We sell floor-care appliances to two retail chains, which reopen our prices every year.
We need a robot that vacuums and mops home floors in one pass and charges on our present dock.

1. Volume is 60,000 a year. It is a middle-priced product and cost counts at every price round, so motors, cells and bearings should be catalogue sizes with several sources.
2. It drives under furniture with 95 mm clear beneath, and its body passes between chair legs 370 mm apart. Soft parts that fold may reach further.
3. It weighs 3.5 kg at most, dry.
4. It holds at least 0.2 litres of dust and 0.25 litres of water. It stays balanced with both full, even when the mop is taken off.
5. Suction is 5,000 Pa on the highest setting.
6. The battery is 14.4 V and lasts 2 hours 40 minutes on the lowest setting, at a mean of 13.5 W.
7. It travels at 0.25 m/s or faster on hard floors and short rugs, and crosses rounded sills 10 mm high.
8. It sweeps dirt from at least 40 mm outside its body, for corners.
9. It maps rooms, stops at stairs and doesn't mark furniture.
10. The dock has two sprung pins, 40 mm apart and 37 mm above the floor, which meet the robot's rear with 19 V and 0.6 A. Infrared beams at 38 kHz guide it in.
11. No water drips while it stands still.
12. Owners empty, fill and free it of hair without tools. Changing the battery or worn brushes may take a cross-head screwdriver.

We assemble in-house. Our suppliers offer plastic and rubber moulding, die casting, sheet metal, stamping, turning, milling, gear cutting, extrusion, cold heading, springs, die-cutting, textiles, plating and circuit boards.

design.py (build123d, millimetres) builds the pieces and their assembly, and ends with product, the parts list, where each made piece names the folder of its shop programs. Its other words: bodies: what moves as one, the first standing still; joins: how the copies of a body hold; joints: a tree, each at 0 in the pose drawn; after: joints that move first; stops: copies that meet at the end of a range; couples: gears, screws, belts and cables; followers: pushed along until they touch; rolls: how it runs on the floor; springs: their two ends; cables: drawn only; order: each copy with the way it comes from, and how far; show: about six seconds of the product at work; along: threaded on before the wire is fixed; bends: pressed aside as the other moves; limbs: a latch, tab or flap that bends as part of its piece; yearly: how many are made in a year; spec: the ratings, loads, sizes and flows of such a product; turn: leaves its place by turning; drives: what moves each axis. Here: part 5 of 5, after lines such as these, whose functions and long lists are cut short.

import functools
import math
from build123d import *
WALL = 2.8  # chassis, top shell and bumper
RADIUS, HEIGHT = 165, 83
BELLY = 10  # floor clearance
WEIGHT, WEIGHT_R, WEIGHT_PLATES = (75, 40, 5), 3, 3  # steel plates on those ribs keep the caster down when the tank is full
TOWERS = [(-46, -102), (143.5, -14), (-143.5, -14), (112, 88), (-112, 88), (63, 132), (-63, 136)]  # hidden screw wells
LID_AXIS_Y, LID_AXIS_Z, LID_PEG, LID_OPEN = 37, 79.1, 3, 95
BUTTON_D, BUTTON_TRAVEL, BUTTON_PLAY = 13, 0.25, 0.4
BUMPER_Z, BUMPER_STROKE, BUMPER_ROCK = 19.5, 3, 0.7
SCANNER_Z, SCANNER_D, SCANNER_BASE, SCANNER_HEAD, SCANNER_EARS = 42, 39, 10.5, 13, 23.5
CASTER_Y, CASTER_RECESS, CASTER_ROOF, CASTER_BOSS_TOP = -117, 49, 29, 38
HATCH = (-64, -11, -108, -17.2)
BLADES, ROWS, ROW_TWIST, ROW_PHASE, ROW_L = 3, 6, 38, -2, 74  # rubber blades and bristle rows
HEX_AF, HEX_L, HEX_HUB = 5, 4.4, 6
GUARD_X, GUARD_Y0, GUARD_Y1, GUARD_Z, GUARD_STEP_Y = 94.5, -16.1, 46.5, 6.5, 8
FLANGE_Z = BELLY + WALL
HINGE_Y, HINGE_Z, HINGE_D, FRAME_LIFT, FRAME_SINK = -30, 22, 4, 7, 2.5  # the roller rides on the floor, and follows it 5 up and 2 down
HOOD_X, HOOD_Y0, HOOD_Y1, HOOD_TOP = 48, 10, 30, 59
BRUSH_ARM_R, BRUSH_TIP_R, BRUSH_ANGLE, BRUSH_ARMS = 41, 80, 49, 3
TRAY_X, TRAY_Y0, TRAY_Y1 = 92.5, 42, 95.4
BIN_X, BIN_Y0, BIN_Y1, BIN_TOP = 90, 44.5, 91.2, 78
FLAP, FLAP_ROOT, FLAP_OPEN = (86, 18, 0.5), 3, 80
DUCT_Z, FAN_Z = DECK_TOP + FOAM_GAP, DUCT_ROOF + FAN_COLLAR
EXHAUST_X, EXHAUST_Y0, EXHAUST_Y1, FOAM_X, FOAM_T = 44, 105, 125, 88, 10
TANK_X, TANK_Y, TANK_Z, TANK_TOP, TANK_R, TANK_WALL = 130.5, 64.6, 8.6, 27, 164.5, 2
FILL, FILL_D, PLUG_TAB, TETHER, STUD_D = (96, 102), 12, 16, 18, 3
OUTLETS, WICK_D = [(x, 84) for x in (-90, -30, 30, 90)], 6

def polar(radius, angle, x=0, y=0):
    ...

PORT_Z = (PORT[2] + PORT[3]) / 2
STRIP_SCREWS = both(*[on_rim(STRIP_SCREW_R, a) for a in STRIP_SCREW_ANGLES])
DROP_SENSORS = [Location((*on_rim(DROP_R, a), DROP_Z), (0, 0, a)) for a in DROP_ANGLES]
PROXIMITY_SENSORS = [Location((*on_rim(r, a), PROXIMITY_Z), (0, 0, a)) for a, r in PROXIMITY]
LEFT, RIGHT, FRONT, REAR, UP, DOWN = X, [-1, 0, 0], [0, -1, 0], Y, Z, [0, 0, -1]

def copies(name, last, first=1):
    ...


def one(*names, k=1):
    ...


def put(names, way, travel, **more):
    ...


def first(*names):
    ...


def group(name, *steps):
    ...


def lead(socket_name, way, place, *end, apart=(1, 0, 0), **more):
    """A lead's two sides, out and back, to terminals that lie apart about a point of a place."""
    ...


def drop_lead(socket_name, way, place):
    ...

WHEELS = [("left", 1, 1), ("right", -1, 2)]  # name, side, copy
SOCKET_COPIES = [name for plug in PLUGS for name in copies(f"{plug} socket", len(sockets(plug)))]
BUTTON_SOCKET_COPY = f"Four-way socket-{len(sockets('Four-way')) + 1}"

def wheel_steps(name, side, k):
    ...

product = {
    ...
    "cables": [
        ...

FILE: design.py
        *lead("scanner", [(23, -99, 58), (20, -99, 50)], Pos(0, CASTER_Y, SCANNER_Z) * Rot(Z=-45), 0, SCANNER_D / 2, 6),
        *lead("obstacle", [(33, -103, 50), (33, -112, 33), (33, -122, 27.5), (30, -132, 33), (22, -138, 42), (13, -141, 46)], PROXIMITY_SENSORS[0], 6.25, 3.75, 4),
        *lead("wall", [(-80, -86, 60), (-100, -81, 54), (-128, -71, 51), (-140, -62, 49), (-141, -48, 47)], PROXIMITY_SENSORS[1], 9, 0, 4, apart=(0, 1, 0)),
        *drop_lead("front drop", [(-30, -103, 50), (-32.5, -112, 33), (-33, -122, 27.5), (-29, -133, 32), (-19, -141, 38), (-10.5, -145.5, 35)], DROP_SENSORS[0]),
        *drop_lead("left drop", [(60, -99, 56), (72, -94, 46), (88, -88, 41), (115, -78, 38), (127, -70, 36)], DROP_SENSORS[1]),
        *drop_lead("right drop", [(-79, -76, 58), (-97, -75, 50), (-118, -72, 44), (-128, -69, 37)], DROP_SENSORS[2]),
    ],
    "order": [
        first("Chassis-1"),
        *[step for k in (1, 2, 3) for step in (group(f"drop sensor {k}", first(f"Drop sensor housing-{k}"), put(copies("Sensor window", 2 * k, 2 * k - 1), DOWN, 5), put(f"Drop sensor board-{k}", UP, 10)),
                                                put(f"@drop sensor {k}", DOWN, 25))],
        group("caster", first("Caster roller-1"), put("Caster pin-1", LEFT, 30)),
        group("caster fork", first("Caster shell-1"), put("@caster", DOWN, 25)),
        put("@caster fork", DOWN, 30), put("Caster stem-1", UP, 20),
        *[put(one("Microswitch", "Microswitch lever", k=k), UP, 20) for k in (3, 4)], put(copies("Switch screw", 4, 3), UP, 20),
        put(copies("Charging contact", 2), UP, 20), put(copies("Contact screw", 2), UP, 20),
        put(one("Speaker", "Exhaust foam"), UP, 45), put(one("Port seal", "Battery foam"), DOWN, 50),
        group("roller motor", first(*one("Roller motor", "Roller motor shaft")), put("Motor pinion-3", LEFT, 15)),
        group("roller drive", first("Roller gear case-1"), put([*copies("Roller gear pin", 2), "Roller bush-1"], LEFT, 15),
              put("@roller motor", RIGHT, 15), put(copies("Motor screw", 6, 5), LEFT, 15),
              put("First gear-3", LEFT, 15), put("Idler gear-1", LEFT, 15), put("Roller gear-1", LEFT, 25), put("Roller gear cover-1", LEFT, 15), put("Roller case screw-3", LEFT, 15)),
        group("brush frame", first("Brush frame-1"), put("@roller drive", LEFT, 60), put(copies("Roller case screw", 2), LEFT, 15)),
        put("@brush frame", UP, 80), put(copies("Hinge keeper", 2), UP, 50), put(copies("Keeper screw", 2), UP, 50),
        *[step for wheel in WHEELS for step in wheel_steps(*wheel)],
        group("side motor", first("Side gear cover-1"), put(one("Side motor", "Side motor shaft"), UP, 15), put(copies("Side motor screw", 2), DOWN, 10), put("Side pinion-1", DOWN, 10)),
        group("side drive", first("Side gear case-1"), put(copies("Side gear pin", 2), UP, 15), put("Side output gear-1", UP, 30),
              put("Side cluster gear-1", UP, 15), put("Side cluster gear-2", UP, 15), put("@side motor", UP, 15)),
        put("@side drive", UP, 50), put(copies("Side case screw", 2), UP, 30),
        group("bin well", first("Bin well-1"), put("Throat-1", FRONT, 10)),
        {"put": ["@bin well"], "path": [[0, 4, 0], [0, 0, 50]]}, put(copies("Well screw", 2), UP, 45),  # the last move buttons the throat into the hood
        put("Duct face gasket-1", REAR, 5), put("Duct foot gasket-1", UP, 50), put("Fan duct-1", UP, 50), put("Fan gasket-1", UP, 40),
        put(one("Blower", "Impeller"), UP, 40), put(copies("Blower screw", 3), UP, 35),
        group("pump", first("Air pump-1"), put(copies("Air hose", 2), REAR, 10)), put("@pump", UP, 40), put(copies("Pump screw", 2), UP, 30),
        *[put(name, UP, 30) for name in copies("Counterweight plate", WEIGHT_PLATES)], put(copies("Counterweight screw", 2), UP, 25),
        put(one("Scanner base", "Scanner head"), UP, 30), put(copies("Scanner screw", 3), UP, 30),
        put(copies("Proximity sensor", 2), UP, 20), put(copies("Sensor screw", 2), UP, 20),
        group("main board", first("Main board-1"), put(SOCKET_COPIES, UP, 10)), put("@main board", UP, 25), put(copies("Board screw", 4), UP, 20),
        group("bin", first("Dust bin-1"), put("Bin gasket-1", REAR, 5), *[{"put": [name], "path": [[0, y, 0], [0, 0, 45]]} for name, y in (("Bin gasket-2", -2), ("Inlet flap-1", 2))],
              put("Filter mesh-1", UP, 45), put("Filter-1", UP, 45), put("Bin cover-1", UP, 20)),
        put("@bin", UP, 55),
        group("beacon board", first("Beacon board-1"), put(copies("Infrared receiver", 2), UP, 10)),
        group("lid", first("Lid-1"), put(copies("Magnet", 4, 3), DOWN, 5)),
        group("button board", first("Button board-1"), *[put(one("Tact switch", "Tact plunger", k=k), UP, 10) for k in (1, 2)], put(BUTTON_SOCKET_COPY, DOWN, 10)),
        group("top", first("Top shell-1"), put("@button board", DOWN, 45), put(copies("Button board screw", 2), DOWN, 45),
              put("@beacon board", DOWN, 50), put(copies("Beacon board screw", 2), DOWN, 45), put(copies("Sensor window", 8, 7), REAR, 5),
              put([*copies("Button", 2), *copies("Magnet", 2)], UP, 10), put("@lid", UP, 10), put("Top panel-1", UP, 15), put(copies("Panel screw", 4), DOWN, 45),
              *[put(f"Rear facing-{k}", (*polar(1, 90 - 45 * s), 0), 40) for _, s, k in WHEELS]),
        put("@top", UP, 55), put(copies("Shell screw", len(TOWERS) + 1), DOWN, 70),
        put(copies("Bumper spring", 2), FRONT, 25),
        group("bumper", first("Bumper-1"), put("Bumper window-1", REAR, 170), put(one("Bumper facing", "Upper facing"), FRONT, 160)),
        put("@bumper", FRONT, 170), put("Bumper strip-1", DOWN, 25), put(copies("Strip screw", len(STRIP_SCREWS)), DOWN, 25),
        group("pack", first("Battery pack-1"), put("Battery socket-2", UP, 10)),
        put("@pack", DOWN, 55), {"put": ["Battery hatch-1"], "turn": {"at": [0, HATCH[2], BELLY + WALL], "axis": RIGHT, "angle": 15}, "path": [[0, 3, -0.8], [0, 0, -15]]},
        put(copies("Hatch screw", 2), DOWN, 20),
        # The blades are moulded onto the core, and the side brush's arms round hub and tufts, not pushed together
        group("roller", first("Roller core-1"), put("Roller blades-1", LEFT, 160),
              *[put(f"Bristle strip-{k + 1}", (0, *polar(1, ROW_PHASE - 90 - ROW_TWIST / 2 + (k + 0.5) * 360 / ROWS)), 15) for k in range(ROWS)],
              put(one("Bearing inner ring", "Bearing outer ring"), RIGHT, 10), put("Idle cap-1", RIGHT, 10)),
        {"put": ["@roller"], "path": [[-HEX_L - 0.2, 0, 0], [0, 0, -45]]},
        group("guard", first("Roller guard-1"), put("Scraper-1", REAR, 5)),
        {"put": ["@guard"], "turn": {"at": [0, GUARD_Y0, FLANGE_Z], "axis": RIGHT, "angle": 10}, "path": [[0, 0.8, -0.15], [0, 0, -20]]},
        group("side brush", first("Side brush-1"), put("Side brush arms-1", DOWN, 10), *[put(f"Bristle tuft-{k + 1}", (*polar(1, BRUSH_ANGLE + k * 360 / BRUSH_ARMS), 0), 10) for k in range(BRUSH_ARMS)]),
        put("@side brush", DOWN, 25),
        # Binding and loop tape are sewn on, and the pad clings to the hook tape
        group("pad", first("Mop pad-1"), put("Pad binding-1", UP, 10), put(copies("Loop tape", 2), UP, 5)),
        group("tank", first("Water tank-1"), put(copies("Wick", len(OUTLETS)), UP, 20), put("Tank top-1", UP, 10), put("Fill plug-1", UP, 10),
              put("Mop plate-1", DOWN, 15), put(copies("Hook tape", 2), DOWN, 5), put("@pad", DOWN, 10)),
        put("@tank", REAR, 110),
    ],
    "show": [
        {"move": {"start button": BUTTON_TRAVEL}, "seconds": 0.3},
        {"move": {"start button": 0, "scanner": 360, "fan": 720, "inlet flap": FLAP_OPEN}, "seconds": 0.5},
        {"move": {"roll": 300, "side brush": 900, "roller": 1800, "scanner": 1440, "fan": 4320}, "seconds": 2.2, "steady": True},
        {"move": {"roll": 320, "bumper.slide": BUMPER_STROKE, "brush frame": FRAME_LIFT, "side brush": 1080, "roller": 2160, "scanner": 1620, "fan": 5040}, "seconds": 0.5},
        {"move": {"roll": 200, "bumper.slide": 0, "brush frame": 0, "caster": 180, "side brush": 1440, "roller": 2880, "scanner": 2160, "fan": 6480}, "seconds": 1.2},
        {"move": {"lid": LID_OPEN, "inlet flap": 0}, "seconds": 0.7},
        {"move": {"bin": 40}, "seconds": 0.7},
    ],
    # The watts are the mean of a run on the lowest setting, with the blower nearly idle; the suction is that of the highest, at 40 W on the blower
    "spec": {"size": [2 * RADIUS, 2 * RADIUS, HEIGHT], "grams": 3100, "volts": 14.4, "watts": 13.5, "run_hours": 2.67,
             "flows": [{"of": "air", "bar": 0.05, "in": [0, (HOOD_Y0 + HOOD_Y1) / 2, PORT_Z], "out": [0, BIN_Y0 + 25, PORT_Z], "open": {"inlet flap": FLAP_OPEN}, "bore": 10},  # hood to bin
                       {"of": "air", "bar": 0.05, "in": [0, TRAY_Y1 + 3, PORT_Z], "out": [FOAM_X - 5, (EXHAUST_Y0 + EXHAUST_Y1) / 2, FAN_Z + 8], "bore": 4},  # filter to exhaust
                       {"of": "water", "bar": 0.02, "in": [*FILL, TANK_Z + 8], "out": [*OUTLETS[0], TANK_Z + 6], "bore": 4}]},  # filler to the farthest wick
}
